Our customers check bumpers, doors and castings on the shop floor, and carrying parts to a fixed measuring cell costs them hours.
We want a mobile scanning station with a six-axis collaborative robot arm, which two people can push to the part.

1. Volume: 400 stations a year.
2. Payload 5 kg at the tool flange, with a reach of at least 1150 mm from the shoulder axis to the flange's axis.
3. Return to a taught position within 0.1 mm.
4. Tool speed of 1 m/s at half reach when an area guard reports the space clear. Otherwise no more than 250 mm/s and 150 N.
5. The arm's base stands 750 to 950 mm above the floor.
6. Floor space, with all that sticks out except the arm: 1100 x 1250 mm. Mass at most 250 kg.
7. It must not tip in any pose, even in an emergency stop with full load.
8. Four hours without mains at a mean 450 W, on 48 V, which our customers' chargers serve.
9. Indoor halls with dust and splashes: the arm to IP54.
10. Tool face to ISO 9409-1-50-4-M6. The arm must also fit existing bench plates: four M8 on a 176 mm circle at 45°, and two 8 mm dowels on the same circle.
11. It carries our scanner: 0.95 kg, two M6 threads 50 mm apart, and a 7 mm cable that must not be cut. The scanner's controller, 150 x 200 x 60 mm, travels along.
12. Emergency stops within reach at both ends. A pinned person can be freed with the drives off.
13. A joint's electronics can be changed at the customer's with hand tools.
14. Cost aim: €15,000 for parts and labour, without scanner and computer.
15. We are a machine builder with turning, milling, grinding, sheet-metal, welding and coating shops. Our suppliers cover casting, forging, extrusion, plastics, rubber, gears, printing, drives and electronics.

---

**What 5 kg costs at full reach**

The upper arm is 625 mm between axes, the forearm 555 mm, and the wrist adds 129 mm. That puts the flange's axis 1309 mm from the shoulder. On the scanner's bracket the load's centre can lie 250 mm from J4's axis, so 5 kg asks 5 x 9.81 x (1.18 + 0.25) = 70 N m of the shoulder. The arm's own weight brings this to an estimated 228 N m at J2 and 93 N m at J3, to be confirmed by weighing.

**Six axes from one kind of joint**

Each joint is a T: output at the front, a side port for the next piece, and electronics under a cover at the rear. J2, J3 and J4 lie parallel, and J5 and J6 each stand square to the axis before. A roll-pitch-roll wrist would be slimmer, but its in-line roll joint needs a connection at the rear, where the T has its board and cover. That means a further housing family, which the cost aim speaks against. Three sizes of T serve all six axes.

**Reducers, motors and bearings**

Backlash rules out ordinary planetary gears: 3 arc minutes at 1309 mm is 1.1 mm, against the 0.1 mm allowed. I use hollow strain wave units with crossed-roller outputs, driven by frameless 48 V motors. Ratings below take 70 % efficiency.

J2 has a size 32 unit at 120:1. The board's lasting 21 A gives 21 x 0.143 x 120 x 0.7 = 252 N m, and 35 A gives 420 N m. One size down peaks at 204 N m, less than the 228 N m that arm and load ask. J1 carries no weight about its axis, but its bearing takes J2's 420 N m as tilt. The size 32 bearing's catalogue limit is 580 N m, size 25's only 258 N m, so J1 shares J2's drive.

J3 has size 25 at 100:1, with 98 N m lasting and 204 N m peak. Size 17 would stop at 54 N m. J4 to J6 have size 17, with 35 N m lasting and 54 N m peak. The payload asks J4 for 5 x 9.81 x 0.25 = 12 N m, and J5 and J6 for less. Their bearings bear 124 N m of tilt.

Spring-applied brakes sit on the motor shafts. J2's holds 3 x 120 = 360 N m, over 1.5 times the estimated load.

An absolute 19-bit encoder reads each output: one count at full reach is 2π x 1309 / 2^19 = 0.016 mm. A second encoder reads the motor. Contact force is judged from motor current. Six torque sensors at an assumed €500 each would take a fifth of the cost aim.

**Castings outside, turned parts inside**

Foot, links, elbow and the two larger housings are A356 sand castings, machined where they mate. The small housing, of which we need 1200 a year, is cast in a gravity die. Milling these hollow shapes from solid would turn most of the metal into chips.

At its 116 mm waist the upper arm has a 4.5 mm wall. J2's peak torque stresses it to 420,000 / (π x 55.75² x 4.5) = 10 MPa, so the wall is set by stiffness and the foundry.

Motor carriers, shafts, output flanges and end shields are turned from bar, because their seats must run true to one another. Covers are moulded in PC-ABS.

Links join by spigots held with radial countersunk screws, under silicone bands. A dowel in each socket clocks the spigot. Lip seals, and O-rings under the covers, keep out dust and splashes.

**Harness inside, scanner cable outside**

A 48 V pair and a thin bus bundle run from board to board through hollow shafts. At the wrist the bushed bore is 8.8 mm, and the 4 and 3 mm bundles pass side by side. The 7 mm scanner cable would not fit beside them, and it may not be cut. It runs outside with two ties on each link and free loops at the joints.

**A cabinet that does not tip**

I estimate that stopping J2 with 5 kg moves the centre of pressure up to 280 mm sideways and 320 mm rearward. The body is 600 mm wide. Castors that swivel within that width let their wheels swing in to 188 mm from the centre line, and the station would tip. Ballast loses too: halving the shift takes about twice the mass, some 480 kg.

Instead the 12 mm floor plate runs out into outriggers 940 mm wide. However the castors swivel, their pads stand at least 400 and 450 mm out, and their wheels 380 and 430 mm. The smallest margin is 430 / 320 = 1.34. Thumbwheels wind the pads down until the wheels clear the floor by 6 mm. A driven base would add cost that two people pushing make needless.

The arm stands 200 mm from the rear end. In the middle, 525 mm of its reach would lie over its own deck.

**Frame and skin**

Posts and rails are 40 x 40 x 5 mm steel tube, welded into a frame on the floor plate. The wall is thick enough to tap for M5. A full floor plate would weigh 68 kg and bring the station to 259 kg, 9 kg too much. Three windows of 130 x 700 mm between the outriggers, closed from below by a welded 1.5 mm sheet, save 21 kg. The battery stands on the bars between them. Under the foot a 12 mm steel plate between two rails takes the M8 bolts, so the 10 mm aluminium deck is only clamped and holds the foot's two dowels. The skin is laser-cut sheet with rolled corners and simple folds, since 400 a year does not pay for press tools. Side panels hang on hooks and lift off once their screws are out; a door opens the front.

**Power and stops**

Four hours at 450 W take 1800 Wh. A 40 Ah battery would store 1920 Wh when new, but ageing alone usually takes 20 % before a battery is replaced. I use 60 Ah, of which 48 x 60 x 0.8 = 2304 Wh are then left. Stop buttons at opposite corners act on two channels: contactors drop the drive supply, and a separate line to all brakes opens. Logic stays on, so positions are kept. To free a person, a key chooses one axis and a guarded button enables its brake, which opens only while the arm is being lifted. With that alone the arm could be raised or pushed aside but not let down. A second guarded button, on the key's other side, therefore lets the chosen axis down in short steps while it is held.

**Building and opening it**

Reducer, motor, brake and encoder ring go together on the bench and enter the housing from the front. End shield, tube bearing and board follow from the rear. The arm is built from the foot outward, with the harness threaded before each spigot goes in. It is then lowered onto two dowels and bolted from above. Four screws free a cover, and every lead on the board has a plug.

**Check against the brief**

- Payload: to be tested. On estimated masses J2 has 252 against 228 N m, but J3 only 98 against 93. If weighing eats that up, J3 needs a stronger motor.
- Reach: met, 1309 mm.
- Repeatability: to be tested.
- Speed: met. J1's 120°/s gives 1.2 m/s at 575 mm, once an area guard on the safeguard socket reports the space clear. The guard itself isn't in the model yet. The 250 mm/s and 150 N limits are to be tested; force from motor current is the weak point, and if it fails, torque sensors are needed.
- Base height: met, 850 mm.
- Floor space: met, about 985 x 1130 mm with castors swivelled out and buttons and key counted.
- Pushing by two people: to be tested. The wheels are only 63 mm, and the raised pads clear the floor by 10 - 6 = 4 mm; if they catch, they need more stroke.
- Mass: to be confirmed by weighing. The floor plate with its sheet weighs 47 kg, the frame 40, deck, skin and shelf 53, the battery and other units 49, castors and small parts 9, arm and scanner 40, which makes 238 kg.
- Tipping: to be tested. J2's full torque against a fall would use up the margin, so the controller slows J2 with no more than its brake's torque.
- Running time: met. Even an aged battery has 2304 against 1800 Wh, which leaves 22 % for its cut-off. It charges at 54.6 V; whether the customers' chargers give that has to be asked.
- IP54: to be tested. The foot's joints to the deck and to J1 have no seal in the model yet and need one.
- Tool face: met, four M6 on 50 mm. Scanner: met, two holes 50 mm apart, and its controller stands on the shelf. Bench plates: bolts met, four M8 on 176 mm at 45°. The dowels sit at 90° and 270°; the brief gives no angle, so a plate has to be measured. Whether the outside cable's loops serve every pose is to be tested.
- Stops at both ends: met, front and rear, 756 mm up. Freeing a person: to be tested. The arm can be raised, pushed aside or let down in short steps; the steps' length and jolt have to be tested.
- Changing electronics: met, with covers and plugs. Some leads are tied to the board, so a new board needs new cable ties.
- Cost: not costed. The piece list must be priced before release. Shared joint sizes, sand castings, plain sheet, pushed castors and no torque sensors serve it.

There are no hard stops. Near the ends of their travel J2 and J3 could drive the arm into the cabinet or itself, and only the controller's zones prevent it. Fixed stops cannot follow zones that depend on several axes, so the controller's two-channel safety monitor guards them too and cuts the drives before contact. How far ahead it must cut has to be tested at full speed and load.

Four of these tests hold up the release: if the lowering steps fail someone could stay pinned, if the monitor cuts too late someone could be crushed, if the station tips it could fall on someone, and if the arm exceeds 250 mm/s or 150 N beside people it could injure them.

design.py (build123d, millimetres) builds the pieces and their assembly, and ends with product, the parts list, where each made piece names the folder of its shop programs. Part 1 of 4:

FILE: design.py
import math
from functools import cache

from build123d import *


class Sizes:
    """A set of named sizes."""

    def __init__(self, **sizes):
        self.__dict__.update(sizes)


# ---------------------------------------------------------------- axes and pose
ARM_Y = 325  # the foot stands on the cabinet's centre line, this far behind its middle
SHOULDER_HEIGHT = 202  # deck to J2
UPPER_ARM = 625  # J2 to J3
FOREARM = 555  # J3 to J4
JOINT_GAP = 1  # between a housing and the link that turns against it
# Degrees: J1 from +x; upper arm, forearm and J5's axis from upright; J6's axis from forward; the bracket's roll
YAW, UPPER_LEAN, FORE_LEAN, WRIST_LEAN, WRIST_YAW, TOOL_ROLL = -8.5, 23.3, 114.5, 18, 52, 160

# ---------------------------------------------------------------- fasteners and fits
CLEAR = {2: 2.4, 3: 3.4, 4: 4.5, 5: 5.5, 6: 6.6, 8: 9}  # clearance holes
PITCH = {2: 0.4, 2.5: 0.45, 3: 0.5, 4: 0.7, 5: 0.8, 6: 1, 8: 1.25}
CAP_HEAD = {2: 3.8, 3: 5.5, 4: 7, 5: 8.5, 6: 10, 8: 13}  # ISO 4762
BUTTON_HEAD = {3: 5.7, 4: 7.6, 5: 9.5}  # ISO 7380
CLINCH = Sizes(m=5, body=8.7, high=2, shank=6.4, deep=0.9)  # self-clinching nut
LOCK_NUT = {4: (7, 3.2, 5), 5: (8, 4.7, 6.2)}  # ISO 10511: across flats, height of the hexagon, and height in all
SUNK_HEAD = 2.24  # ISO 10642, in diameters
KEY = {2: 1.5, 3: 2.5, 4: 3, 5: 4, 6: 5, 8: 6}  # hexagon sockets of cap screws
LOW_KEY = {2.5: 1.3, 3: 2, 4: 2.5, 5: 3, 6: 4, 8: 5}  # and of a set screw, and of button and countersunk heads
SINK = 0.35  # radial screw heads lie this far under the floor of the band's groove
BAND_TIGHT = 0.6  # a band is moulded this much under its groove's diameter
PIN, PIN_LENGTH = 3, 10  # clocking dowels
NOTCH = PIN + 0.05  # in a spigot's end: it slides onto the dowel that stands in the socket
FIT = 0.03  # a pilot is this much under its H7 bore
SPIGOT_FIT = 0.1  # and a spigot under its socket in a casting or a tool
PRESS = 0.02  # the hole that holds a dowel is reamed this much under it
BEARING_PRESS = 0.01  # the middle of k6, on a motor shaft
SLIP = 0.01  # the seat of a ring that comes off by hand is this much under it
SLOT_PLAY = 1.5  # a dowel that only clocks a piece lies in a slot, which is this much longer than wide
BOND = 0.05  # play of a bonded seat
LEAD = 0.5  # lead-in chamfers
STOCK = 2  # machining stock on castings

# A socket takes the spigot of an output flange or a link
SOCKET_L = Sizes(outer=150, bore=134, spigot=18, inner=113, m=6, screw=16, count=12, lip=2, band=17, band_t=1.5)
SOCKET_M = Sizes(outer=122, bore=108, spigot=15, inner=89, m=5, screw=16, count=10, lip=2, band=14, band_t=1.5)
SOCKET_F = Sizes(outer=110, bore=96, spigot=15, inner=77, m=5, screw=16, count=10, lip=2, band=14, band_t=1.5)
SOCKET_S = Sizes(outer=88, bore=77, spigot=12, inner=63, m=4, screw=12, count=8, lip=1.5, band=11, band_t=1.2)

# ---------------------------------------------------------------- joint modules
# A module's origin is the seat of its reducer: the output lies toward -z, the cover toward +z, the side port toward +x.
# Class 12.9, tightened to 10 (M5), 5 (M4) and 2.2 N m (M3), the output's screws grip with 1.5 times a joint's peak torque or more.
GEAR_SCREWS = 12  # in the reducer's flange, and again in its output
SHAFT_SCREWS = 6
INPUT_THREAD, ENGAGED = 4.5, 4  # depth of their threads in the wave generator, and how much of it they use
OUTPUT_THREAD = 1.5  # depth of the threads in the reducer's output, in diameters
PROUD = 3  # the reducer's output stands out of its case as a pilot
# A reducer's torques: rated, for endless running at 2000 rpm; mean, the limit for the average over a cycle of moves; peak, for starts and stops.
GEAR_32 = Sizes(size=32, od=147, flange=11, pcd=132, m=5, body=115, depth=32.5, out=25, input=39.5, bore=36, shaft=44, out_d=97, out_pcd=72,
                in_d=54, in_pcd=45, in_m=4, series="high-torque ", ratio=120, rated=178, mean=281, peak=459, grams=(3060, 900, 400))
GEAR_25 = Sizes(size=25, od=115, flange=9, pcd=102, m=4, body=90, depth=27.5, out=21, input=33.5, bore=29, shaft=35, out_d=76, out_pcd=57,
                in_d=42, in_pcd=35.5, in_m=3, series="high-torque ", ratio=100, rated=87, mean=140, peak=204, grams=(1428, 420, 200))
GEAR_17 = Sizes(size=17, od=84, flange=7, pcd=74, m=3, body=64, depth=28.5, out=20, input=35.5, bore=19, shaft=24, out_d=54, out_pcd=40,
                in_d=32, in_pcd=25.5, in_m=3, series="", ratio=100, rated=24, mean=39, peak=54, grams=(680, 200, 120))
EFFICIENCY = 0.7
AIR_GAP = 0.6
# The motors are wound for 35 to 37 V of back-EMF at their joints' top speed, which a battery run down to 44 V still reaches under load.
MOTOR_100 = Sizes(od=100, stack=20, ends=6, gap_d=75, bore=62, rim=2.5, slots=24, poles=28, torque=3.2, per_amp=0.143, lead=5, lead_r=44, way=(13, 10), grams=(339, 270, 224))
MOTOR_85 = Sizes(od=85, stack=13, ends=5.5, gap_d=63, bore=51, rim=2.2, slots=18, poles=20, torque=1.4, per_amp=0.14, lead=4, lead_r=38.4, way=(9, 6), grams=(164, 168, 120))
MOTOR_60 = Sizes(od=60, stack=10, ends=4.5, gap_d=43, bore=33, rim=1.8, slots=18, poles=20, torque=0.5, per_amp=0.11, lead=3, lead_r=26.7, way=(9, 6), grams=(68, 70, 54))
# The largest brake holds 1.5 times the stretched arm with its load; the cabinet's outriggers are sized for its jolt in an emergency stop.
BRAKE_3 = Sizes(od=80, length=21, pcd=72, screw=25, torque=3, watts=8, grams=(430, 55))
BRAKE_2 = Sizes(od=72, length=16, pcd=64, screw=20, torque=2, watts=8, grams=(270, 38))
BRAKE_06 = Sizes(od=50, length=12, pcd=43, screw=16, torque=0.6, watts=4, grams=(105, 15))
BRAKE_ANGLES, BRAKE_SINK = (30, 150, 270), 2  # its three M3 screws, and the depth of their seats
RING_WIDTH, READ_GAP = 4, 0.3  # encoder rings; the gap is set on a gauge plug, in the play of the readers' holes
RING_HUB = Sizes(long=4, wall=2.5, m=2.5, screw=3)  # of a motor's ring, with a set screw on one of the shaft's flats
RING_FOOT = 0.5  # under an output ring, which bears on its bearing's inner ring alone
TUBE_SHOULDER = 0.4  # behind that bearing
COLLAR, HUB = 4, 4  # length of the collar that squares a cable tube on its flange, and of the hub that it is bonded in
CABLE_RING = Sizes(wall=0.6, sleeve=5, flange=1, tight=0.3)  # rubber, slit to go round the harness, in each end of a cable tube
SLIP_RING = Sizes(d=9, long=16, shaft=5, neck=1.5, bend=6)  # in the rear end of J6's tube
LEAD_TIE = Sizes(wide=2.5, t=1, slot=(4, 1.5), lift=0.5, head=(4.6, 4, 3))  # holds a lead on its board, between tube and plug
# Under each end shield's plate: the two leads from the port are tied to its tongues, so that no twist or swing reaches their plugs
ANCHOR = Sizes(t=1.5, wide=22, reach=18, screw_at=13.5, pitch=12, tongue=4, drop=11, barb=(6, 2), tie_at=6.5)
READER = Sizes(deep=10, wide=20, high=5, pitch=14, screw_at=6)
PLATE_T, BOARD_T = 4, 1.6  # an end shield's plate, as wide as its bearing; servo board
# An end shield stands over the brake on four legs. It carries the cable tube's bearing, both readers and the board, whose transistors lie on its rib
SHIELD_L = Sizes(d=95, bore=82, high=30, window=30, rib=(6, 50), rib_x=-35.5, anchor_x=51.5, screw=40, bearing=(20, 27, PLATE_T), code=6704, nut=(24, 3), pitch=1)
SHIELD_S = Sizes(d=69, bore=55, high=20, window=24, rib=(4, 32), rib_x=-25, anchor_x=35.5, screw=30, bearing=(12, 18, PLATE_T), code=6701, nut=(14, 2), pitch=0.75)
SHIELD_STEP, SHIELD_ANGLE, SHIELD_THREAD = 1.5, 60, 6  # its pilot on the carrier; its four M3 screws, and the depth of their threads
PAD_T, PAD_FREE = 2.5, 3  # thermal pad between rib and board
PILLAR_AF, PILLAR_STUD, BOARD_PILLAR = 5.5, 6, 12  # M3
NECK, NECK_PLAY, CORD = 6.5, 0.4, 2  # the housing's rear neck, under the cover, with its O-ring
CORD_GROOVE, CORD_AT, CORD_ROOM = 2.7, 3.1, 1.7  # width, place along the neck, and radial room
COVER_GAP, COVER_DRAFT, COVER_SEAT, COVER_BLEND = 0.8, 1, 2.6, 1  # seam; degrees; floor under each screw; round its cup
COVER_LEAD, COVER_SCREW = (0.6, 1), 8  # width and length of the lead-in for the O-ring; M3 screws
PRY = (8, 0.9)  # two notches in a cover's rim take a screwdriver's blade

# Keyed plugs in their sockets: mated length, width, height, length of the plug outside the socket
PLUGS = {"XT30": (20, 10.2, 5.2, 7), "MR30": (20, 12.5, 5.2, 7), "MR60": (23, 19.4, 8.2, 7), "Micro-Fit 2": (15, 9.6, 4.6, 5), "Micro-Fit 3": (15, 12.6, 4.6, 5),
         "GH4": (7, 8.2, 4.2, 2.5), "GH2": (7, 5.8, 4.2, 2.5), "SH6": (7, 8, 3, 2.5)}
# Holes for their pins or pegs: diameter, distance from the plug's back, and offsets to the side
PLUG_HOLES = {"XT30": (1.9, 20.1, (-2.5, 2.5)), "MR30": (1.9, 20.1, (-3.5, 0, 3.5)), "MR60": (2.7, 23.1, (-5.5, 0, 5.5)),
              "Micro-Fit 2": (3, 9.6, (0,)), "Micro-Fit 3": (3, 9.6, (0,))}
# The harness is loose, finely stranded cores in braided sleeves, which can twist. Diameter of the bundle at each kind of plug
LEADS = {"XT30": 5, "Micro-Fit 2": 4, "GH4": 3}
THIN_LEAD = 2
# A board drives its motor with the lasting and the peak current in amps.
# Sockets on a board: kind, azimuth, radius of the plug's back, offset to the side, and whether it faces out (1) or in (-1)
BOARD_L = Sizes(name="Large", size="Large", shield=SHIELD_L, d=104, hole=30, pillar_r=44, ring=44, tie_r=20, amps=(21, 35), flats={0: 42, 90: 44, 180: 44}, sockets={
    "port power": ("XT30", 0, 39, -8, 1), "port bus": ("GH4", 0, 42, 8, 1), "motor": ("MR60", 180, 44, 0, 1),
    "tube power": ("XT30", 270, 22.5, -3, -1), "tube bus": ("GH4", 45, 22.5, 0, -1),
    "brake": ("GH2", 90, 44, -13, 1), "output encoder": ("SH6", 90, 44, 0, 1), "motor encoder": ("SH6", 90, 44, 13, 1)})
BOARD_S = Sizes(name="Small", size="Small", shield=SHIELD_S, d=78, hole=18, pillar_r=31, ring=30, tie_r=14, amps=(5, 8), flats={0: 29, 90: 31, 180: 31}, sockets={
    "port power": ("Micro-Fit 2", 0, 25.5, -6, 1), "port bus": ("GH4", 0, 28, 6, 1), "motor": ("Micro-Fit 3", 180, 29, 0, 1),
    "tube power": ("Micro-Fit 2", 270, 16.5, -2, -1), "tube bus": ("GH4", 45, 16.5, 0, -1),
    "brake": ("GH2", 90, 31, -10.5, 1), "output encoder": ("SH6", 90, 31, 0, 1), "motor encoder": ("SH6", 90, 31, 10.5, 1)})


def variant(board, sockets, **sizes):
    """A board of the same outline with other sockets; None leaves one off."""
    return Sizes(**{**vars(board), **sizes, "sockets": {use: socket for use, socket in {**board.sockets, **sockets}.items() if socket}})


# J3's board feeds the wrist through a fuse; J6's feeds the tool through one, gives it an RS-485 line of its own, and ends the arm's bus
BOARD_M = variant(BOARD_L, {"motor": ("MR30", 180, 41, 0, 1), "tube power": ("Micro-Fit 2", *BOARD_L.sockets["tube power"][1:])}, name="Medium", amps=(15, 25))
BOARD_END = variant(BOARD_S, {"tube power": None, "tube bus": None, "tool": ("GH4", 270, 20, 0, -1)}, name="End")


def module(**sizes):
    """A joint's sizes, with the heights of its stack above the reducer's seat."""
    j = Sizes(**sizes)
    j.face = j.front + JOINT_GAP  # the next link begins this far before the seat
    j.rotor_z = j.gear.input + 1
    j.stator_z = j.rotor_z + 2
    j.hub_z = j.gear.input + j.hub
    j.wall_z = j.back - j.rear_wall
    j.plate_z = j.back + j.board.shield.high
    j.motor_ring_z = j.plate_z - 0.5 - RING_WIDTH - RING_HUB.long
    j.output_ring_z = j.plate_z + PLATE_T
    j.nut_z = j.output_ring_z + RING_FOOT + RING_WIDTH
    j.board_z = j.plate_z + PLATE_T + BOARD_PILLAR
    j.boss_z = j.board_z + BOARD_T + j.pillar
    j.tube_from, j.tube_to = -j.gear.out - j.web - HUB, j.nut_z + j.board.shield.nut[1] + 1
    j.tail, j.ring_bore, j.flats, j.tube_seat = j.bearing[0] - 0.2, j.bearing[0] - 1, j.bearing[0] - 1.2, j.tube - 0.4
    j.neck = j.d - 2 * (j.cover_wall + NECK_PLAY)
    lasting, peak = (amps * j.motor.per_amp for amps in j.board.amps)
    j.rated = min(j.gear.mean, round(min(j.motor.torque, lasting) * j.gear.ratio * EFFICIENCY))
    j.peak = min(j.gear.peak, round(peak * j.gear.ratio * EFFICIENCY))
    return j


# First line: the barrel, its port and its cover. The rest is inside
LARGE = module(name="Large", d=160, front=23, port_z=74, port=116, socket=SOCKET_L, seam=153, cover=18, skirt=7, edge=26, blend=6,
               wall=5, cover_wall=2.6, collar=145, ring=14, seal=(151, 141, 5), gear=GEAR_32, motor=MOTOR_100, brake=BRAKE_3, board=BOARD_L,
               carrier_flange=5, pilot=121, can=108, back=79.5, rear_wall=9, hub=26, bearing=(25, 37, 7), shaft_bore=21.5, tube=20, tube_wall=1.5,
               tube_stock=25, web=9, gear_screw=25, output_screw=16, pillar=30, run=58, speed=120)
MEDIUM = module(name="Medium", d=130, front=19, port_z=59, port=86, socket=SOCKET_M, seam=123, cover=18, skirt=7, edge=22, blend=4,
                wall=4.5, cover_wall=2.4, collar=116, ring=11, seal=(122, 114, 4), gear=GEAR_25, motor=MOTOR_85, brake=BRAKE_2, board=BOARD_M,
                carrier_flange=4, pilot=95, can=94, back=67, rear_wall=8.5, hub=21, bearing=(25, 37, 7), shaft_bore=21.5, tube=20, tube_wall=1.5,
                tube_stock=25, web=7, gear_screw=20, output_screw=12, pillar=20, run=54, speed=150)
SMALL = module(name="Small", d=94, front=18, port_z=42, port=68, socket=SOCKET_S, seam=90, cover=26, skirt=7, edge=20, blend=3,
               wall=4, cover_wall=2.2, collar=81.5, ring=9, seal=(87, 81, 4), gear=GEAR_17, motor=MOTOR_60, brake=BRAKE_06, board=BOARD_S,
               carrier_flange=3, pilot=68, can=67, back=62, rear_wall=6.5, hub=16, bearing=(17, 26, 5), shaft_bore=13.5, tube=12, tube_wall=1,
               tube_stock=16, web=6, gear_screw=16, output_screw=10, pillar=10, run=37.5, speed=180)
MODULES = (LARGE, MEDIUM, SMALL)
CARRIER_PIN_ANGLE = 195

# ---------------------------------------------------------------- foot, links and tool
FOOT_SOCKET = SHOULDER_HEIGHT - LARGE.port_z - LARGE.face  # height at which J1's spigot begins
FOOT_TOP, FOOT_FLOOR = FOOT_SOCKET - 0.5, FOOT_SOCKET - SOCKET_L.spigot
FOOT_D, FOOT_RIM, FOOT_NECK = 198, 14, 158
FOOT_FLARE = ((95.5, 19), (87, 30), (82, 43), (80.2, 58))  # radius, height
FOOT_WEB, FOOT_WEB_BORE, FOOT_INSIDE, FOOT_MOUTH = 10, 100, 147, 158
FOOT_PCD, FOOT_POCKET, FOOT_SEAT = 176, 16, 12  # four M8 at 45 degrees
FOOT_PIN, FOOT_PIN_DEPTH = 8, 9  # two dowels on the same circle
J1_PCD, J1_M, J1_DEPTH = 123, 6, 12  # eleven screws from below, and in the twelfth place a dowel for the flange's notch
INLET_ANGLE, INLET_Z, INLET_R, INLET_M, INLET_SPOT = 152, 36, 80, 20, 28  # the arm's connector
INLET_OUT, INLET_IN, INLET_PLUG = 16, 10, 56  # its reach outward and inward, and its plug's
INLET_CLAMP = (17, 14)  # at its back: it grips the harness, which J1 twists

LINK_WALL = 4.5
ELBOW = Sizes(face=85, end=90, bend=66)  # from the corner to each socket, and the centre line's radius
# Rows: distance from the root's shoulder, radius
UPPER_LENGTH = UPPER_ARM - LARGE.port - MEDIUM.port
UPPER_LINK = Sizes(length=UPPER_LENGTH, root=SOCKET_L, tip=SOCKET_M, rows=((18, 70), (45, 64.8), (90, 60.6), (150, 58.6), (230, 58), (330, 59)))
FORE_LENGTH = FOREARM - ELBOW.end - SMALL.port
FORE_LINK = Sizes(length=FORE_LENGTH, root=SOCKET_F, tip=SOCKET_S, rows=((20, 52.2), (50, 49.6), (110, 47.6), (210, 46.4), (310, 44.8)))

# ISO 9409-1-50-4-M6
TOOL = Sizes(length=36, nose=63, nose_length=6, recess=31.5, recess_depth=6.2, pcd=50, m=6, pin=6, room=72, room_depth=26)
OUTLET = Sizes(z=20.5, pitch=0.75, spot=14, sunk=0.8)  # seat of the M8 socket in the tool flange
CONVERTER = Sizes(size=(26, 16, 8), y=-9.5, plug=2.5)  # 48 to 24 V for that socket; the slip ring's lead plugs onto it
BRACKET = Sizes(t=8, hub=66, neck=42, reach=79, pad=(76, 36), corner=10, pitch=50, pilot=4)
SCANNER = Sizes(pad=(70, 30, 4), camera=88, lens=40, laser=(34, 22), plug=12,  # rows: along it, width, back, front
                rows=((0, 64, 3, 46), (40, 60, 3, 42), (68, 74, 4, 50), (92, 80, 5, 55), (112, 70, 9, 54), (121, 44, 17, 46)))
ARM_CABLE, SCANNER_CABLE = 10, 7
TIE_WIDTH, TIE_T = 3.6, 1.2
TIES = {"Upper arm root tie": (UPPER_LINK, 128, 0), "Upper arm tip tie": (UPPER_LINK, 400, 20),  # link, place along it, side of the cable
        "Forearm root tie": (FORE_LINK, 62, -25), "Forearm tip tie": (FORE_LINK, 360, -25)}
# The cable's free loops: the body that each point goes with, the point, and the heading there; in the frames of shoulder, upper arm and forearm
SHOULDER_LOOP = [("cabinet", (-140, 90, 130), (0.1, 0.3, 1)), ("shoulder", (-115, 210, 245), (0.25, 0.9, 0.4)), ("shoulder", (-45, 425, 240), (0.55, 0.8, -0.1)),
                 ("upper arm", (55, 440, 240), (0.4, -0.85, 0.3)), ("upper arm", (66, 320, 330), (0.1, -0.6, 0.8))]  # long enough for J1's whole turn
ELBOW_LOOP = [("upper arm", (-50, 57, 546), (-1, -0.1, 0.4)), ("upper arm", (-120, 25, 546), (-0.7, -0.6, -0.3)), ("upper arm", (-147, -25, 500), (0, -0.8, -0.6)),
              ("upper arm", (-112, -110, 461), (0.5, -0.85, -0.1)), ("upper arm", (-60, -200, 468), (0.6, -0.7, 0.3)), ("forearm", (80, -235, 595), (0.7, 0.2, 0.6))]
FOREARM_SAG = [("forearm", (-36, -42, 290), (0, 0, 1))]
WRIST_LOOP = [("forearm", (26, -74, 492), (0.8, -0.4, 0.4)), ("forearm", (72, -84, 535), (0.5, 0.1, 0.8)), ("forearm", (122, -20, 686), (0.2, 0.65, 0.7)),
              ("forearm", (124, 35, 705), (-0.25, 0.95, -0.1)), ("wrist 1", (60, 170, 618), (-0.25, 0.65, -0.7)), ("wrist 1", (-18, 260, 490), (-0.85, 0.3, -0.45)),
              ("wrist 2", (-185, 318, 452), (-1, 0.2, 0))]

# ---------------------------------------------------------------- bought units, from their data sheets
# Door hinge
HINGE_L = 40  # length
HINGE_D = 10  # barrel diameter
HINGE_PIN = 5.5  # pin diameter
HINGE_LIFT = 14  # height that the door lifts to come off
HINGE_RING = 1  # thickness of the brass ring between the halves
HINGE_LAND = (4, 14)  # the flat that is welded to the shell
HINGE_NIPPLE = 0  # 1 if the upper half has a grease nipple M6, else 0
# Levelling castor: a thumbwheel winds its pad down until the wheel is clear of the floor. Wheel and pad lie on opposite sides of the swivel axis
CASTOR = Sizes(high=102, plate=90, plate_t=4, pitch=70, race=(66, 9), king_pin=12, fork=(42, 82), wheel=(63, 28), trail=40, axle=8,
               pad=(52, 14), pad_at=20, spindle=(12, 68), lead=1.75, thumbwheel=(50, 12), thumbwheel_z=-56, lift=6, stroke=10)
# M8 socket for a tool
OUTLET_SPOTS = [(1.237, 1.237), (-1.237, 1.237), (-1.237, -1.237), (1.237, -1.237)]  # contacts' places, x and y
OUTLET_PIND = 1  # pin diameter of the plug
OUTLET_KEYS = [90]  # keyways round the insert, only indicated
OUTLET_RIBS = []  # ribs round the insert in place of keyways (B), only indicated
OUTLET_KEYW = 0.9  # width of keyway or rib, only indicated
OUTLET_MATE = 8  # inner thread, which takes the screw of a cable plug with pins, pitch 1 mm
OUTLET_CORE = 5.4  # insert diameter
OUTLET_DEEP = 7  # depth of the room for the plug
OUTLET_THREAD = 10  # thread in the panel
OUTLET_FACE = 3  # front end above the seat
OUTLET_TAIL = 12  # housing behind the seat
OUTLET_CUP = 3  # length of the solder ends
OUTLET_L = 18  # length overall
OUTLET_FLANGE = 13  # flange diameter
OUTLET_FZ = 0  # where the flange begins
OUTLET_FT = 3  # flange thickness
OUTLET_CAP = Sizes(head=11, high=4, screwed=5, pitch=1)  # shuts the socket while no tool is plugged in

# ---------------------------------------------------------------- cabinet
WIDTH, LENGTH, CORNER = 600, 1050, 55
DECK_Z, DECK_T, DECK_EDGE = 850, 10, 1.5
FLOOR_Z, FLOOR_T = CASTOR.high + CASTOR.lift, 12
# Both ends of the floor plate run out sideways as outriggers. With 5 kg, J2's peak current or its brake moves the centre of pressure up to 280 mm sideways
# and 320 mm rearward; however the castors swivel, their pads stand 400 and 450 mm out, and their wheels 380 and 430 mm
OUTRIGGER = Sizes(span=940, wide=130, corner=20, blend=40)
FLOOR_WINDOW = Sizes(wide=130, long=700, pitch=200, lap=10)  # three, side by side; the battery stands on the bars between them
SKIN, SHEET, SKIN_GAP = 1.5, 2, 1  # panels; door and shelf; gap to deck and floor plate
TUBE, TUBE_WALL, TUBE_R = 40, 5, 7.5
FRAME_LOW, FRAME_TOP = FLOOR_Z + FLOOR_T, DECK_Z - DECK_T
POST_X, POST_Y = WIDTH / 2 - SKIN - TUBE / 2, LENGTH / 2 - CORNER - TUBE / 2
MIDDLE_RAIL_Y = 2 * ARM_Y - POST_Y
ARM_PLATE = (240, POST_Y - MIDDLE_RAIL_Y - TUBE, 12)
END_STRIP = (480, LENGTH / 2 - SKIN - 0.5 - POST_Y - TUBE / 2, 5)  # backs an end shell's upper or lower edge
END_STRIP_Z = 810
DECK_SCREW_X, DECK_M = 245, 5
PANEL_SCREW_ZS, PANEL_SCREW_OFF = (160, 475, 790), 8.5  # heights, and distance from the post's middle
PANEL_TOP, PANEL_LIP, PANEL_HOLE = 818, 20, 6.5  # the holes leave room for the welded frame's scatter
HANDLE = Sizes(y=266, z=737, wide=108, high=138, cut=(92, 116), deep=20, rim=2)
HOOK = Sizes(wide=40, reach=56, rise=14, foot=30, tongue=(20, 4), slot=(24, 4))  # under each handle: a side panel hangs in two slots of the shelf
GROMMET = Sizes(at=(-143, 408), hole=32, rim=44, apart=11)  # it grips the arm's cable and the scanner's, whose middles lie this far apart
STOP_AT, STOP_HOLE = (-179, 756), 22.3  # x and z on the front; the second one is at the opposite corner
DOOR = Sizes(left=-112, right=156, low=220, top=795, lap=8, lock=(124, 690), hinges=(300, 600), swing=100)  # its lower part
LOCK = Sizes(d=16, flat=13.5, length=16, head=19, plug=11, cam=30)
DOOR_PIN = Sizes(d=6, long=10, inset=15, play=2)  # on the door's back, under the opening's top edge: the shut door can't be lifted off
DOOR_GAP = 0.7  # between door and shell, before both are coated
STRAP = Sizes(x=82, y=-455, wide=20, t=1.2, end=10, bend=4)  # from the shelf to the door: it stops the door short of the stop button
STOP = Sizes(d=22, collar=29.5, collar_h=11, head=40, head_h=19, rise=39, travel=5, nut=29, nut_h=6, panel=2, shank=13, deep=47, blocks=(19.7, 38))
FAN = Sizes(side=120, t=25, pitch=105, bore=115, hub=42, grille=6, grid=1.5, dome=5, at=((-120, 250), (120, 690)))  # in at the battery, out over the shelf
SWITCH_AT = (STOP_AT[0], 640)  # on the rear
BUTTONS, BUTTON_TRAVEL = {"Reset button": (-100, STOP_AT[1]), "Brake release button": (170, 782), "Lowering button": (30, 782)}, 3  # on the rear, far apart
BUTTON_GUARD = Sizes(bore=24, high=12)  # a collar round the brake release and lowering buttons, which only a fingertip enters
BRAKE_KEY = Sizes(at=(100, BUTTONS["Brake release button"][1]), step=45, blade=(2, 8, 12), bow=(24, 20))  # beside it: off, and one position for each axis
CHARGE_AT, PENDANT_AT, SAFEGUARD_AT = (0, 200), (STOP_AT[0], 540), (-100, 540)  # sockets on the rear
NOSE = Sizes(d=20, bore=16, floor=2, root=3, tip=12, pitch=1)  # of a panel socket; a plug's collar screws onto it
BRIDGE = Sizes(collar=25, grip=19, long=36)  # a bridging plug
NETWORK_AT, SOCKET_DEEP = (STOP_AT[0], 550), 25  # and low on the front
SHELF_Z, SHELF_LIP = 500, 35
CASTOR_AT = (420, 470)
# Bought units: size, middle, the height that they stand on
UNIT_EAR, UNIT_EAR_T = 20, 2
UNITS = {"Battery": ((260, 420, 220), (0, -120), FRAME_LOW), "Arm controller": ((400, 260, 140), (0, 230), SHELF_Z),
         "Computer": ((170, 240, 80), (-125, -250), SHELF_Z), "Scanner controller": ((150, 200, 60), (125, -250), SHELF_Z)}
# Their plugs: x from the unit's middle, and the end that they stand on
UNIT_PLUG = Sizes(d=18, long=25, below_top=30)
UNIT_PLUGS = {"Battery": {"power": (-70, 1), "charge": (0, 1), "key": (70, 1)},
              "Arm controller": {"arm": (-145, 1), "battery": (-70, 1), "outlet fan": (-20, 1), "inlet fan": (20, 1), "rear stop": (140, 1),
                                 "Brake release button": (-175, 1), "brake key": (-110, 1), "Lowering button": (-45, 1), "safeguard": (60, 1), "Reset button": (100, 1), "pendant": (165, 1),
                                 "front stop": (-150, -1), "computer": (-110, -1), "network": (-70, -1), "scanner": (125, -1)},
              "Computer": {"supply": (-15, 1), "network": (20, 1), "data": (55, 1), "panel": (-40, -1)},
              "Scanner controller": {"data": (-30, 1), "supply": (0, 1), "scanner": (30, 1)}}

UP = (Align.CENTER, Align.CENTER, Align.MIN)
DOWN = (Align.CENTER, Align.CENTER, Align.MAX)


# ================================================================ sketches and patterns
def section(points):
    """Half a section to revolve about z, from corners (radius, height)."""
    with BuildSketch(Plane.XZ) as sketch:
        with BuildLine():
            Polyline(*points, close=True)
        make_face()
    return sketch.sketch


def ring_section(inner, outer, low, high):
    return section([(inner / 2, low), (outer / 2, low), (outer / 2, high), (inner / 2, high)])


def polar(r, angle):
    return r * math.cos(math.radians(angle)), r * math.sin(math.radians(angle))


def circle_of(pcd, count, start=0):
    return [polar(pcd / 2, start + 360 * k / count) for k in range(count)]


def corners(x, y):
    return [(x, y), (-x, y), (-x, -y), (x, -y)]


def radial(r, z, angle):
    """A place on a round face, with its z pointing outward."""
    return Rot(0, 0, angle) * Pos(r, 0, z) * Rot(0, 90, 0)


def screw_angles(s):
    """A socket's radial screws; its dowel lies between two of them, at 0."""
    return [360 * (k + 0.5) / s.count for k in range(s.count)]


def screw_line(s):
    return s.lip + s.band / 2


def groove_r(s):
    return s.outer / 2 - s.band_t


def pillar_points(board):
    return circle_of(2 * board.pillar_r, 4, 45)


def shield_screws(board):
    return corners(*polar(board.pillar_r, SHIELD_ANGLE))


def j1_points():
    return circle_of(J1_PCD, SOCKET_L.count)[1:]


def port_frame(j):
    """The mouth of a housing's side socket."""
    return Location(Plane((j.port, 0, j.port_z), x_dir=(0, 0, 1), z_dir=(1, 0, 0)))


ELBOW_MOUTHS = ((Location(Plane((0, ELBOW.face, 0), x_dir=(0, 0, -1), z_dir=(0, 1, 0))), SOCKET_M),
                (Location(Plane((0, 0, ELBOW.end), x_dir=(0, -1, 0), z_dir=(0, 0, 1))), SOCKET_F))


@cache
def socket_cuts(s):
    """What is cut from a socket whose mouth lies on z = 0: bore, band groove, countersunk holes and dowel hole."""
    r, z = s.bore / 2, -screw_line(s)
    with BuildPart() as cuts:
        revolve(section([(0, 0), (r + LEAD, 0), (r, -LEAD), (r, -s.spigot - 1), (0, -s.spigot - 1)]), Axis.Z)
        revolve(ring_section(2 * groove_r(s), s.outer + 2, -s.lip - s.band, -s.lip), Axis.Z)
        head = SUNK_HEAD * s.m / 2 + SINK
        with Locations(*[radial(groove_r(s) + 0.05, z, a) for a in screw_angles(s)]):
            Cylinder(CLEAR[s.m] / 2, PIN_LENGTH, align=DOWN)
            Cone(1, head + 0.05, head - 0.95, align=DOWN)
        with Locations(radial(groove_r(s) + 0.05, z, 0)):
            Cylinder((PIN - PRESS) / 2, PIN_LENGTH, align=DOWN)
    return cuts.part


def notch_depth(s):
    return s.spigot - screw_line(s) + (PIN + SLOT_PLAY) / 2


def spigot_cuts(s, shoulder, way):
    """The tapped holes and the dowel's notch through the wall of a spigot that points up (1) or down (-1) from its shoulder."""
    deep = (s.bore - s.inner) / 2 + 4
    with BuildPart() as cuts:
        with Locations(*[radial(s.bore / 2 + 1, shoulder + way * screw_line(s), a) for a in screw_angles(s)]):
            Cylinder(s.m / 2, deep, align=DOWN)
        with Locations(radial(s.bore / 2 + 1, shoulder + way * s.spigot, 0)):
            Box(2 * notch_depth(s), NOTCH, deep - 2, align=DOWN)
    return cuts.part


# ================================================================ the arm's castings
@cache
def housing_outside(j):
    """Barrel and port with their blend, longer than the finished housing at all three mouths."""
    with BuildPart() as outside:
        with Locations((0, 0, -j.front - 10)):
            Cylinder(j.d / 2, j.front + j.seam + NECK + 20, rotation=(0, 0, 180), align=UP)
        with Locations(port_frame(j) * Pos(0, 0, 10)):
            Cylinder(j.socket.outer / 2, j.port + 10, align=DOWN)
        crease = [e for e in outside.edges() if e.geom_type not in (GeomType.CIRCLE, GeomType.LINE)]
        fillet(crease, j.blend)
    return outside.part


@cache
def housing_room(j, past=12):
    """The room inside a housing as cast, running out past each mouth: the reducer's ring stands in it, and a collar at the rear."""
    inside, ring_back, s = j.d / 2 - j.wall, j.carrier_flange + j.ring, j.socket
    front, bore = j.gear.od / 2 + 0.5 - STOCK, j.pilot / 2 - STOCK
    floor = j.port - s.spigot - 1
    with BuildPart() as room:
        with Locations(port_frame(j) * Pos(0, 0, -j.port)):
            Cylinder(s.outer / 2 - j.wall, floor - 3, align=UP)
            with Locations((0, 0, floor - 3)):
                Cone(s.outer / 2 - j.wall, s.bore / 2 - STOCK, 3 + STOCK, align=UP)
        split(bisect_by=Plane.XY.offset(ring_back + 1), keep=Keep.TOP)
        with Locations(port_frame(j) * Pos(0, 0, past)):
            Cylinder(s.bore / 2 - STOCK, past + s.spigot + 1 - STOCK, align=DOWN)
        revolve(section([(0, -j.front - past), (front, -j.front - past), (front, j.carrier_flange - 2 * STOCK),
                         (front - STOCK, j.carrier_flange - STOCK), (bore, j.carrier_flange - STOCK), (bore, ring_back), (inside - 2.5, ring_back), (inside, ring_back + 2.5),
                         (inside, j.seam - 7), (j.collar / 2, j.seam - 3), (j.collar / 2, j.seam + NECK + past), (0, j.seam + NECK + past)]).rotate(Axis.Z, 180), Axis.Z)
    return room.part


def cord_root(j):
    return j.neck + 2 * (NECK_PLAY - CORD_ROOM)


def housing_bores(j):
    """From the front: seal seat, room for the reducer's flange, and the carrier's pilot bore"""
    seal, seal_z, seat, pilot = j.seal[0] / 2, LEAD + j.seal[2] - j.front, j.gear.od / 2 + 0.5, j.pilot / 2
    return [(seal + LEAD, -j.front), (seal, LEAD - j.front), (seal, seal_z), (seat, seal_z), (seat, j.carrier_flange),
            (pilot + LEAD, j.carrier_flange), (pilot, j.carrier_flange + LEAD), (pilot, j.carrier_flange + j.ring + 0.5)]


def make_housing(j):
    end, bores = j.seam + NECK, housing_bores(j)
    with BuildPart() as housing:
        add(housing_outside(j))
        with Locations((j.port, 0, -j.front)):
            Box(2 * j.port, 2 * j.d, j.front + end, align=(Align.MAX, Align.CENTER, Align.MIN), mode=Mode.INTERSECT)
        add(housing_room(j), mode=Mode.SUBTRACT)
        revolve(section([(0, -j.front), *bores, (0, bores[-1][1])]), Axis.Z, mode=Mode.SUBTRACT)
        # neck for the cover, with its O-ring groove
        neck, root, groove = j.neck / 2, cord_root(j) / 2, j.seam + CORD_AT
        revolve(section([(j.d / 2 + 8, j.seam), (neck, j.seam), (neck, groove - CORD_GROOVE / 2), (root, groove - CORD_GROOVE / 2), (root, groove + CORD_GROOVE / 2),
                         (neck, groove + CORD_GROOVE / 2), (neck, end - LEAD), (neck - LEAD, end), (j.d / 2 + 8, end)]), Axis.Z, mode=Mode.SUBTRACT)
        add(port_frame(j) * socket_cuts(j.socket), mode=Mode.SUBTRACT)
        with BuildSketch(Plane.XY.offset(j.carrier_flange)):
            with Locations(*circle_of(j.gear.pcd, GEAR_SCREWS)):
                Circle(j.gear.m / 2)
            with Locations(polar(j.gear.pcd / 2, CARRIER_PIN_ANGLE)):
                Circle((PIN - PRESS) / 2)
        extrude(amount=j.ring + 2.5, mode=Mode.SUBTRACT)
    return housing.part


def elbow_bend(wall=0):
    """The quarter turn between the elbow's two sockets, narrowing toward the forearm."""
    circles = []
    for k in range(9):
        share = k / 8
        r = (SOCKET_M.outer + (SOCKET_F.outer - SOCKET_M.outer) * share ** 2 * (3 - 2 * share)) / 2 - wall
        y, z = polar(1, 90 * share)
        circles.append(Face(Wire.make_circle(r, Plane((0, ELBOW.bend * (1 - z), ELBOW.bend * (1 - y)), x_dir=(0, z, y), z_dir=(0, -y, z)))))
    return circles


@cache
def elbow_outside(past=0):
    with BuildPart() as outside:
        loft(elbow_bend())
        for (mouth, s), straight in zip(ELBOW_MOUTHS, (ELBOW.face, ELBOW.end)):
            with Locations(mouth * Pos(0, 0, ELBOW.bend - straight)):
                Cylinder(s.outer / 2, straight - ELBOW.bend + past, rotation=(0, 0, 180), align=UP)
    return outside.part


@cache
def elbow_room(past=12):
    with BuildPart() as room:
        loft(elbow_bend(LINK_WALL))
        for (mouth, s), straight in zip(ELBOW_MOUTHS, (ELBOW.face, ELBOW.end)):
            low, land = ELBOW.bend - straight, s.bore / 2 - STOCK
            half = section([(0, low), (s.outer / 2 - LINK_WALL, low), (s.outer / 2 - LINK_WALL, -s.spigot - 3), (land, 4 - s.spigot), (land, past), (0, past)])
            revolve(mouth * half.rotate(Axis.Z, 180), Axis(mouth))
    return room.part


def make_elbow():
    with BuildPart() as elbow:
        add(elbow_outside())
        add(elbow_room(), mode=Mode.SUBTRACT)
        for mouth, s in ELBOW_MOUTHS:
            add(mouth * socket_cuts(s), mode=Mode.SUBTRACT)
    return elbow.part


def link_skin(link):
    """A link's outline from shoulder to shoulder, as (radius, height)."""
    return [(link.root.outer / 2, 0), *[(r, z) for z, r in link.rows], (link.tip.outer / 2, link.length)]


def link_radius(link, at):
    skin = Edge.make_spline([Vector(r, z) for r, z in link_skin(link)])
    return min((skin.position_at(k / 400) for k in range(401)), key=lambda p: abs(p.Y - at)).X


def link_room(link, past=4):
    """Half the section of the room in a link: an even wall, thickened into each spigot."""
    root, tip, end = link.root, link.tip, link.length
    wall = [(r - LINK_WALL, z) for z, r in link.rows if z > 30] + [(link_radius(link, end - 28) - LINK_WALL, end - 28)]
    with BuildSketch(Plane.XZ) as room:
        with BuildLine():
            Spline(*wall)
            Polyline(wall[-1], (tip.inner / 2, end - 6), (tip.inner / 2, end + tip.spigot + past), (0, end + tip.spigot + past),
                     (0, -root.spigot - past), (root.inner / 2, -root.spigot - past), (root.inner / 2, 5), (link_radius(link, 20) - LINK_WALL - 0.5, 20), wall[0])
        make_face()
    return room.sketch


def spigot_outline(s):
    """From a spigot's end to its shoulder's rim, as (radius, distance from the shoulder)."""
    r = (s.bore - SPIGOT_FIT) / 2
    return [(r - LEAD, s.spigot), (r, s.spigot - LEAD), (r, 0), (s.outer / 2, 0)]


def make_link(link):
    root = [(r, -z) for r, z in spigot_outline(link.root)]
    tip = [(r, link.length + z) for r, z in spigot_outline(link.tip)]
    with BuildPart() as tube:
        with BuildSketch(Plane.XZ):
            with BuildLine():
                Spline(*link_skin(link))
                Polyline(*tip[::-1], (0, tip[0][1]), (0, root[0][1]), *root)
            make_face()
        revolve(axis=Axis.Z)
        revolve(link_room(link), Axis.Z, mode=Mode.SUBTRACT)
        add(spigot_cuts(link.root, 0, -1), mode=Mode.SUBTRACT)
        add(spigot_cuts(link.tip, link.length, 1), mode=Mode.SUBTRACT)
    return tube.part


def make_upper_arm():
    return make_link(UPPER_LINK)


def make_forearm():
    return make_link(FORE_LINK)


def foot_outside(past=0):
    """Half the foot's outer section; its sides lean in for the draw."""
    rim, lean = (FOOT_D / 2 - 0.5, FOOT_RIM), 0.026 * past
    with BuildSketch(Plane.XZ) as outside:
        with BuildLine():
            Spline(rim, *FOOT_FLARE, tangents=((-0.3, 1), (-0.03, 1)))
            Polyline(FOOT_FLARE[-1], (FOOT_NECK / 2 - lean, FOOT_TOP + past), (0, FOOT_TOP + past), (0, -past), (FOOT_D / 2 + lean, -past), rim)
        make_face()
    return outside.sketch


def foot_bolts():
    return circle_of(FOOT_PCD, 4, 45)


def foot_pins():
    return circle_of(FOOT_PCD, 2, 90)


def inlet_frame():
    return radial(INLET_R, INLET_Z, INLET_ANGLE)


def make_foot():
    under, bore = FOOT_FLOOR - FOOT_WEB, SOCKET_L.bore / 2
    with BuildPart() as foot:
        revolve(foot_outside(), Axis.Z)
        revolve(section([(0, 0), (FOOT_MOUTH / 2, 0), (FOOT_INSIDE / 2, 24), (FOOT_INSIDE / 2, under - 5), (FOOT_INSIDE / 2 - 3, under - STOCK),
                         (FOOT_INSIDE / 2 - 3, under), (FOOT_WEB_BORE / 2, under), (FOOT_WEB_BORE / 2, FOOT_FLOOR), (bore, FOOT_FLOOR),
                         (bore, FOOT_TOP - LEAD), (bore + LEAD, FOOT_TOP), (0, FOOT_TOP)]), Axis.Z, mode=Mode.SUBTRACT)
        with Locations(*[(x, y, FOOT_FLOOR) for x, y in j1_points()]):
            Cylinder(CLEAR[J1_M] / 2, FOOT_WEB, align=DOWN, mode=Mode.SUBTRACT)
        with Locations((J1_PCD / 2, 0, FOOT_FLOOR)):
            Cylinder((PIN - PRESS) / 2, FOOT_WEB, align=DOWN, mode=Mode.SUBTRACT)
        with Locations(*[(x, y, FOOT_SEAT) for x, y in foot_bolts()]):
            Cylinder(CLEAR[8] / 2, FOOT_SEAT, align=DOWN, mode=Mode.SUBTRACT)
            Cylinder(FOOT_POCKET / 2, FOOT_TOP, align=UP, mode=Mode.SUBTRACT)
        with BuildSketch():
            with Locations(foot_pins()[0]):
                Circle(FOOT_PIN / 2)
            with Locations(foot_pins()[1]):
                SlotCenterToCenter(SLOT_PLAY, FOOT_PIN, rotation=90)
        extrude(amount=FOOT_PIN_DEPTH, mode=Mode.SUBTRACT)
        with Locations(inlet_frame()):
            Cylinder(INLET_SPOT / 2, 20, align=UP, mode=Mode.SUBTRACT)
            Cylinder(INLET_M / 2, 14, align=DOWN, mode=Mode.SUBTRACT)
    return foot.part


# ================================================================ turned and milled pieces of a joint
def carrier_outlines(j):
    """Outside, from the rear face to the flange's rim; and inside, from the flange's face to the rear."""
    pilot, rim, step = (j.pilot - SPIGOT_FIT) / 2, j.gear.od / 2, j.gear.depth + 3
    body, stator, seat = j.gear.body / 2, (j.motor.od + BOND) / 2, j.bearing[1] / 2
    room, stack_end = j.motor.od / 2 - j.motor.rim + 0.6, j.stator_z + j.motor.stack
    nose, ledge = (j.board.shield.bore - SLIP) / 2, j.back - SHIELD_STEP
    outside = [(nose, j.back), (nose, ledge), (j.can / 2, ledge), (j.can / 2, step + pilot - j.can / 2), (pilot, step), (pilot, j.carrier_flange), (rim, j.carrier_flange)]
    inside = [(body + LEAD, 0), (body, LEAD), (body, j.gear.depth + 0.5), (stator + LEAD, j.gear.depth + 0.5), (stator, j.gear.depth + 0.5 + LEAD),
              (stator, stack_end), (room, stack_end), (room, j.wall_z), (seat, j.wall_z), (seat, j.back)]
    return outside, inside


def shield_through(j):
    """The end shield's threads go through the carrier's rear wall if they lie over the motor; else they are blind in its side wall."""
    return j.board.pillar_r + 2 < j.motor.od / 2 - j.motor.rim


def shield_thread(j):
    return j.rear_wall - SHIELD_STEP if shield_through(j) else SHIELD_THREAD


def make_carrier(j):
    outside, inside = carrier_outlines(j)
    with BuildPart() as carrier:
        revolve(section([*outside, (j.gear.od / 2, 0), *inside[:-1], (inside[-1][0], j.back - 0.3), (inside[-1][0] + 0.3, j.back)]), Axis.Z)
        with BuildSketch():
            with Locations(*circle_of(j.gear.pcd, GEAR_SCREWS)):
                Circle(CLEAR[j.gear.m] / 2)
            with Locations(polar(j.gear.pcd / 2, CARRIER_PIN_ANGLE)):
                SlotCenterToCenter(SLOT_PLAY, PIN, rotation=CARRIER_PIN_ANGLE)
        extrude(amount=j.carrier_flange, mode=Mode.SUBTRACT)
        with BuildSketch(Plane.XY.offset(j.back)):
            with Locations(*[polar(j.brake.pcd / 2, a) for a in BRAKE_ANGLES]):
                Circle(1.5)
            with Locations((-j.motor.lead_r, 0)):  # the motor's lead goes through with its plug on
                SlotCenterToCenter(*j.motor.way, rotation=90)
        extrude(amount=-j.rear_wall, mode=Mode.SUBTRACT)
        with Locations(*[(x, y, j.back - SHIELD_STEP) for x, y in shield_screws(j.board)]):
            Cylinder(1.5, shield_thread(j), align=DOWN, mode=Mode.SUBTRACT)
    return carrier.part


def bearing_z(j):
    return j.back - j.bearing[2] - 0.5


def shaft_outlines(j):
    """Outside, from the rear end to the skirt's rim; and inside, from the skirt's face to the rear."""
    g, end, front = j.gear, j.motor_ring_z + RING_HUB.long + RING_WIDTH, j.gear.input - 3.5
    tail, seat, rotor, skirt = j.tail / 2, (j.bearing[0] + BEARING_PRESS) / 2, (j.motor.bore - BOND) / 2, max(j.motor.bore + 4, g.in_d + 6) / 2
    ring, shoulder, pilot = (j.ring_bore - SLIP) / 2, j.bearing[0] / 2 + 1.2, (g.in_d + FIT) / 2
    outside = [(ring - 0.3, end), (ring, end - 0.3), (ring, j.motor_ring_z), (tail, j.motor_ring_z),
               (tail, j.back + 0.5), (seat, j.back - 0.5), (seat, bearing_z(j)), (shoulder, bearing_z(j)), (shoulder, j.hub_z),
               (rotor - 0.3, j.hub_z), (rotor, j.hub_z - 0.3), (rotor, j.rotor_z), (skirt, j.rotor_z), (skirt, front)]
    inside = [(pilot + LEAD, front), (pilot, front + LEAD), (pilot, g.input), (g.bore / 2, g.input), (g.bore / 2, j.hub_z - 5), (j.shaft_bore / 2, j.hub_z - 5), (j.shaft_bore / 2, end)]
    return outside, inside


def make_motor_shaft(j):
    outside, inside = shaft_outlines(j)
    with BuildPart() as shaft:
        revolve(section(outside + inside), Axis.Z)
        with Locations(*[(x, y, j.gear.input) for x, y in circle_of(j.gear.in_pcd, SHAFT_SCREWS)]):
            Cylinder(CLEAR[j.gear.in_m] / 2, j.hub, align=UP, mode=Mode.SUBTRACT)
        with Locations(*[(0, side * (j.flats / 2 + 1), j.back + 1) for side in (-1, 1)]):  # two flats drive the brake's hub
            Box(j.tail, 2, j.board.shield.high, align=UP, mode=Mode.SUBTRACT)
    return shaft.part


def flange_outlines(j):
    """The output flange: its outside from the spigot's end, the hollow in its front, and the steps in its back."""
    g, s = j.gear, j.socket
    end, web, skirt_z = -j.face - s.spigot, -g.out - j.web, -g.flange - g.m - 1
    seal, hub, tube = j.seal[1] / 2, j.tube / 2 + 4, (j.tube_seat + BOND) / 2
    outside = [*[(r, -j.face - z) for r, z in spigot_outline(s)[:-1]], (seal, -j.face), (seal, skirt_z - 0.8), (seal - 0.4, skirt_z)]
    relief, clear = s.inner / 2 - s.m - 1, s.m / 2 + 0.5 - j.face - screw_line(s)  # a groove lets the radial drills and taps run out
    front = [(s.inner / 2, end), (s.inner / 2, clear), (relief, clear), (relief, web), (hub, web), (hub, j.tube_from), (tube, j.tube_from)]
    pilot, step = (g.out_d + FIT) / 2, PROUD - 0.5 - g.out
    back = [(g.body / 2 + 1.5, skirt_z), (g.body / 2 + 1.5, step), (pilot + LEAD, step), (pilot, step - LEAD), (pilot, -g.out), (g.shaft / 2 + 1.5, -g.out),
            (g.shaft / 2 + 1.5, -g.out - 2), (tube, -g.out - 2)]
    return outside, front, back


def make_output_flange(j):
    outside, front, back = flange_outlines(j)
    with BuildPart() as flange:
        revolve(section(outside + back + front[::-1]), Axis.Z)
        with Locations(*[(x, y, -j.gear.out) for x, y in circle_of(j.gear.out_pcd, GEAR_SCREWS)]):
            Cylinder(CLEAR[j.gear.m] / 2, j.web, align=DOWN, mode=Mode.SUBTRACT)
        add(spigot_cuts(j.socket, -j.face, -1), mode=Mode.SUBTRACT)
        if j is LARGE:  # threads for the foot's screws
            with Locations(*[(x, y, outside[0][1]) for x, y in j1_points()]):
                Cylinder(J1_M / 2, J1_DEPTH, align=UP, mode=Mode.SUBTRACT)
    return flange.part


def tube_ends(j):
    """The cable tube's outside, from each tip to the collar."""
    seat, journal, r, collar, face = j.tube_seat / 2, (j.tube - SLIP) / 2, j.tube / 2 + TUBE_SHOULDER, j.tube_stock / 2, -j.gear.out - 2
    front = [(seat - 0.2, j.tube_from), (seat, j.tube_from + 0.3), (seat, face), (collar, face)]
    rear = [(journal - 0.3, j.tube_to), (journal, j.tube_to - 0.3), (journal, j.plate_z), (r, j.plate_z), (r, face + COLLAR + collar - r), (collar, face + COLLAR)]
    return front, rear


def make_cable_tube(j):
    front, rear = tube_ends(j)
    bore = j.tube / 2 - j.tube_wall
    with BuildPart() as tube:
        revolve(section([*front, *rear[::-1], (bore, j.tube_to), (bore, j.tube_from)]), Axis.Z)
    return tube.part


def reader_screws(board):
    return [(side * READER.pitch / 2, board.ring / 2 + READ_GAP + READER.screw_at) for side in (-1, 1)]


def anchor_screws(x=0):
    """Of a lead anchor whose tongues' faces lie at x."""
    return [(x - ANCHOR.screw_at, side * ANCHOR.pitch / 2) for side in (-1, 1)]


def shield_bores(s):
    """From the legs' feet to the plate's top; z = 0 is the carrier's rear face."""
    pilot, seat = s.bore / 2, s.bearing[1] / 2
    return [(pilot + 0.3, -SHIELD_STEP), (pilot, 0.3 - SHIELD_STEP), (pilot, s.high), (seat, s.high), (seat, s.high + PLATE_T - 0.3), (seat + 0.3, s.high + PLATE_T)]


def make_end_shield(board):
    s, top = board.shield, board.shield.high + PLATE_T
    with BuildPart() as shield:
        revolve(section([*shield_bores(s), (s.d / 2, top), (s.d / 2, -SHIELD_STEP)]), Axis.Z)
        with BuildSketch(Plane.XY.offset(s.high)):  # windows for the leads
            Rectangle(2 * s.d, s.window)
            Rectangle(s.window, 2 * s.d)
        extrude(amount=-s.high - SHIELD_STEP, mode=Mode.SUBTRACT)
        with Locations((s.rib_x, 0, top)):
            Box(*s.rib, BOARD_PILLAR - PAD_T, align=UP)
        for d, points, depth in ((CLEAR[3], shield_screws(board), top + SHIELD_STEP), (3, pillar_points(board), PILLAR_STUD + 1), (CLEAR[2], reader_screws(board), PLATE_T),
                                 (3, anchor_screws(s.anchor_x), PLATE_T)):
            with Locations(*[(x, y, top) for x, y in points]):
                Cylinder(d / 2, depth, align=DOWN, mode=Mode.SUBTRACT)
    return shield.part

def anchor_base():
    """The flat part of a lead anchor, up to where its tongues bend down."""
    with BuildSketch() as base:
        with Locations((-ANCHOR.reach, 0)):
            RectangleRounded(ANCHOR.reach - 3 * ANCHOR.t, ANCHOR.wide, 2, align=(Align.MIN, Align.CENTER))
            with GridLocations(0, ANCHOR.pitch, 1, 2):
                Rectangle(ANCHOR.reach - 2 * ANCHOR.t, ANCHOR.tongue, align=(Align.MIN, Align.CENTER))
        with Locations(*anchor_screws()):
            Circle(CLEAR[3] / 2, mode=Mode.SUBTRACT)
    return base.sketch


def make_lead_anchor():
    """Its top lies on z = 0 and its tongues' faces on x = 0; a barb at each tongue's end keeps the tie on."""
    a, fold = ANCHOR, 2 * ANCHOR.t
    with BuildPart() as anchor:
        extrude(anchor_base(), -a.t)
        for y in (-a.pitch / 2, a.pitch / 2):
            with BuildSketch(Plane.XZ.offset(-y)):
                with Locations((-fold, -fold)):
                    Circle(fold)
                    Circle(fold - a.t, mode=Mode.SUBTRACT)
                    Rectangle(fold, fold, align=Align.MIN, mode=Mode.INTERSECT)
                with Locations((0, -fold)):
                    Rectangle(a.t, a.drop - fold, align=Align.MAX)
            extrude(amount=a.tongue / 2, both=True)
            with Locations((-a.t / 2, y, -a.drop)):
                Box(a.t, *a.barb, align=UP)
    return anchor.part


def socket_frame(board, use):
    """The back of a plug, with its lead toward +x."""
    _, azimuth, r, side, facing = board.sockets[use]
    return Rot(0, 0, azimuth) * Pos(r, side, 0) * Rot(0, 0, 90 - 90 * facing)


def lead_ties(board):
    """For each lead that comes out of the cable tube: its diameter, and where it is tied to the board."""
    return [(LEADS[kind], Rot(0, 0, azimuth) * Pos(board.tie_r, side, 0)) for kind, azimuth, _, side, facing in board.sockets.values() if facing < 0]


def port_tie(board, kind):
    """For a lead from the port: its diameter, and the side of the tongue that it is tied to."""
    plug, _, _, side, _ = board.sockets[f"port {kind}"]
    return LEADS[plug], math.copysign(ANCHOR.pitch / 2, side)


def make_servo_board(board):
    with BuildPart() as bare:
        with BuildSketch():
            Circle(board.d / 2)
            for angle, at in board.flats.items():  # the leads pass at these flats
                with Locations(Rot(0, 0, angle) * Pos(at, 0)):
                    Rectangle(board.d, board.d, align=(Align.MIN, Align.CENTER), mode=Mode.SUBTRACT)
            Circle(board.hole / 2, mode=Mode.SUBTRACT)
            with Locations(*pillar_points(board)):
                Circle(1.6, mode=Mode.SUBTRACT)
            for use, (kind, *_) in board.sockets.items():
                if kind in PLUG_HOLES:
                    hole, behind, offsets = PLUG_HOLES[kind]
                    with Locations(*[socket_frame(board, use) * Pos(-behind, side) for side in offsets]):
                        Circle(hole / 2, mode=Mode.SUBTRACT)
            with Locations(*[at * Pos(0, side * (d + LEAD_TIE.slot[1]) / 2) for d, at in lead_ties(board) for side in (-1, 1)]):
                SlotOverall(*LEAD_TIE.slot, mode=Mode.SUBTRACT)
        extrude(amount=BOARD_T)
    return bare.part


# ================================================================ moulded pieces
def cover_section(j, wall=0, low=COVER_GAP):
    """Half the cover's section, or of the room in it; z = 0 is the housing's seam."""
    r = j.d / 2 - wall
    lean = math.tan(math.radians(COVER_DRAFT))
    side, crown = (r - j.skirt * lean, j.skirt), (j.d / 2 - j.edge, j.cover - wall)
    with BuildSketch(Plane.XZ) as half:
        with BuildLine():
            Bezier(side, (side[0] - (crown[1] - side[1]) * 0.56 * lean, side[1] + (crown[1] - side[1]) * 0.56), (crown[0] + (side[0] - crown[0]) * 0.56, crown[1]), crown)
            Polyline(crown, (0, crown[1]), (0, low), (r - low * lean, low), side)
        make_face()
    return half.sketch


def cover_bosses(j):
    """The four cups that reach down to the pillars, and the wells and holes in them."""
    floor, lean = j.boss_z - j.seam, math.tan(math.radians(COVER_DRAFT))
    high = j.cover - floor
    cups, wells = [], []
    for x, y in pillar_points(j.board):
        cups.append(Solid.make_cone(5.2, 5.2 + high * lean, high, Plane((x, y, floor))))
        well = Solid.make_cone(3.5, 3.5 + high * lean, high, Plane((x, y, floor + COVER_SEAT)))
        well = well.fillet(COVER_BLEND * 0.6, well.edges().sort_by(Axis.Z)[:1])
        wells.append(well.fuse(Solid.make_cylinder(CLEAR[3] / 2, COVER_SEAT, Plane((x, y, floor)))))
    return cups, wells


def cover_room(j, low=-1):
    r, (wide, long) = j.d / 2 - j.cover_wall, COVER_LEAD
    with BuildPart() as room:
        revolve(cover_section(j, j.cover_wall, low), Axis.Z)
        add(cover_bosses(j)[0], mode=Mode.SUBTRACT)
        fillet(room.edges(Select.NEW), COVER_BLEND)
        revolve(section([(r - wide, COVER_GAP), (r + wide, COVER_GAP), (r - wide, COVER_GAP + 2 * long)]), Axis.Z)
    return room.part


def pry_notches(j):
    with BuildPart() as notches:
        with BuildSketch(Plane.XZ):
            with Locations((0, COVER_GAP)):
                Trapezoid(*PRY, 70, align=(Align.CENTER, Align.MIN))
        extrude(amount=j.d, both=True)
        revolve(cover_section(j), Axis.Z, mode=Mode.INTERSECT)
    return notches.part


def make_cover(j):
    with BuildPart() as cover:
        revolve(cover_section(j), Axis.Z)
        add(cover_room(j), mode=Mode.SUBTRACT)
        add(cover_bosses(j)[1], mode=Mode.SUBTRACT)
        add(pry_notches(j), mode=Mode.SUBTRACT)
    return cover.part


def make_band(s):
    with BuildPart() as band:
        revolve(ring_section(2 * groove_r(s) - BAND_TIGHT, s.outer - BAND_TIGHT, 0, s.band - 0.2), Axis.Z)
    return band.part


# ================================================================ tool flange and bracket
def tool_outlines():
    """The tool flange, from its socket's mouth at z = 0 down to the tool face: outside from the face, and inside from the mouth."""
    s, face = SOCKET_S, -TOOL.length
    outside = [(TOOL.nose / 2 - LEAD, face), (TOOL.nose / 2, face + LEAD), (TOOL.nose / 2, face + TOOL.nose_length), (s.outer / 2 - 2, face + TOOL.nose_length),
               (s.outer / 2, face + TOOL.nose_length + 2), (s.outer / 2, 0)]
    inside = [(s.bore / 2 + LEAD, 0), (s.bore / 2, -LEAD), (s.bore / 2, -s.spigot - 1), (TOOL.room / 2, -s.spigot - 1), (TOOL.room / 2, -TOOL.room_depth), (0, -TOOL.room_depth)]
    recess = [(TOOL.recess / 2 + LEAD, face), (TOOL.recess / 2, face + LEAD), (TOOL.recess / 2, face + TOOL.recess_depth), (0, face + TOOL.recess_depth)]
    return outside, inside, recess


def tool_screws():
    return circle_of(TOOL.pcd, 4, 45)


def tool_plug_frame():
    return radial(SOCKET_S.outer / 2 - OUTLET.sunk, -OUTLET.z, 180)


def make_tool_flange():
    outside, inside, recess = tool_outlines()
    with BuildPart() as flange:
        revolve(section(outside + inside + recess[::-1]), Axis.Z)
        add(socket_cuts(SOCKET_S), mode=Mode.SUBTRACT)
        with BuildSketch(Plane.XY.offset(-TOOL.length)):
            with Locations(*tool_screws()):
                Circle(TOOL.m / 2)
            with Locations((TOOL.pcd / 2, 0)):
                Circle(TOOL.pin / 2)
        extrude(amount=TOOL.length - TOOL.room_depth, mode=Mode.SUBTRACT)
        with Locations(tool_plug_frame()):
            Cylinder(OUTLET.spot / 2, OUTLET.sunk, align=UP, mode=Mode.SUBTRACT)
            Cylinder(OUTLET_THREAD / 2, OUTLET_TAIL, align=DOWN, mode=Mode.SUBTRACT)
    return flange.part


def bracket_outline():
    """A paddle: round at the flange, with a cross pad under the scanner."""
    with BuildSketch() as outline:
        Circle(BRACKET.hub / 2)
        Rectangle(BRACKET.reach, BRACKET.neck, align=(Align.MIN, Align.CENTER))
        with Locations((BRACKET.reach, 0)):
            RectangleRounded(BRACKET.pad[1], BRACKET.pad[0], BRACKET.corner)
        fillet([v for v in outline.vertices() if abs(abs(v.Y) - BRACKET.neck / 2) < 0.01], 5.5)
    return outline.sketch


def scanner_screws():
    return [(BRACKET.reach, side * BRACKET.pitch / 2) for side in (-1, 1)]


def make_scanner_bracket():
    with BuildPart() as bracket:
        extrude(bracket_outline(), BRACKET.t)
        r = (TOOL.recess - SPIGOT_FIT) / 2
        revolve(section([(0, 0), (r, 0), (r, LEAD - BRACKET.pilot), (r - LEAD, -BRACKET.pilot), (0, -BRACKET.pilot)]), Axis.Z)
        with BuildSketch():
            with Locations(*tool_screws(), *scanner_screws()):
                Circle(CLEAR[TOOL.m] / 2)
            with Locations((TOOL.pcd / 2, 0)):
                Circle((TOOL.pin - PRESS) / 2)
        extrude(amount=BRACKET.t, mode=Mode.SUBTRACT)
    return bracket.part


# ================================================================ the cabinet's frame and skin
def tube_section():
    with BuildSketch() as tube:
        RectangleRounded(TUBE, TUBE, TUBE_R)
        RectangleRounded(TUBE - 2 * TUBE_WALL, TUBE - 2 * TUBE_WALL, TUBE_R - TUBE_WALL, mode=Mode.SUBTRACT)
    return tube.sketch


POST_LENGTH, LONG_RAIL, CROSS_RAIL = FRAME_TOP - FRAME_LOW, 2 * POST_Y - TUBE, 2 * POST_X - TUBE


def post_holes():
    """Tapped M5: (point, inward direction); the outer face looks toward +x."""
    return [((TUBE / 2, side * PANEL_SCREW_OFF, z - FRAME_LOW), (-1, 0, 0)) for z in PANEL_SCREW_ZS for side in (-1, 1)]


def cross_rail_holes():
    """Tapped, for the deck."""
    return [((0, TUBE / 2, CROSS_RAIL / 2 + side * DECK_SCREW_X), (0, -1, 0)) for side in (-1, 1)]
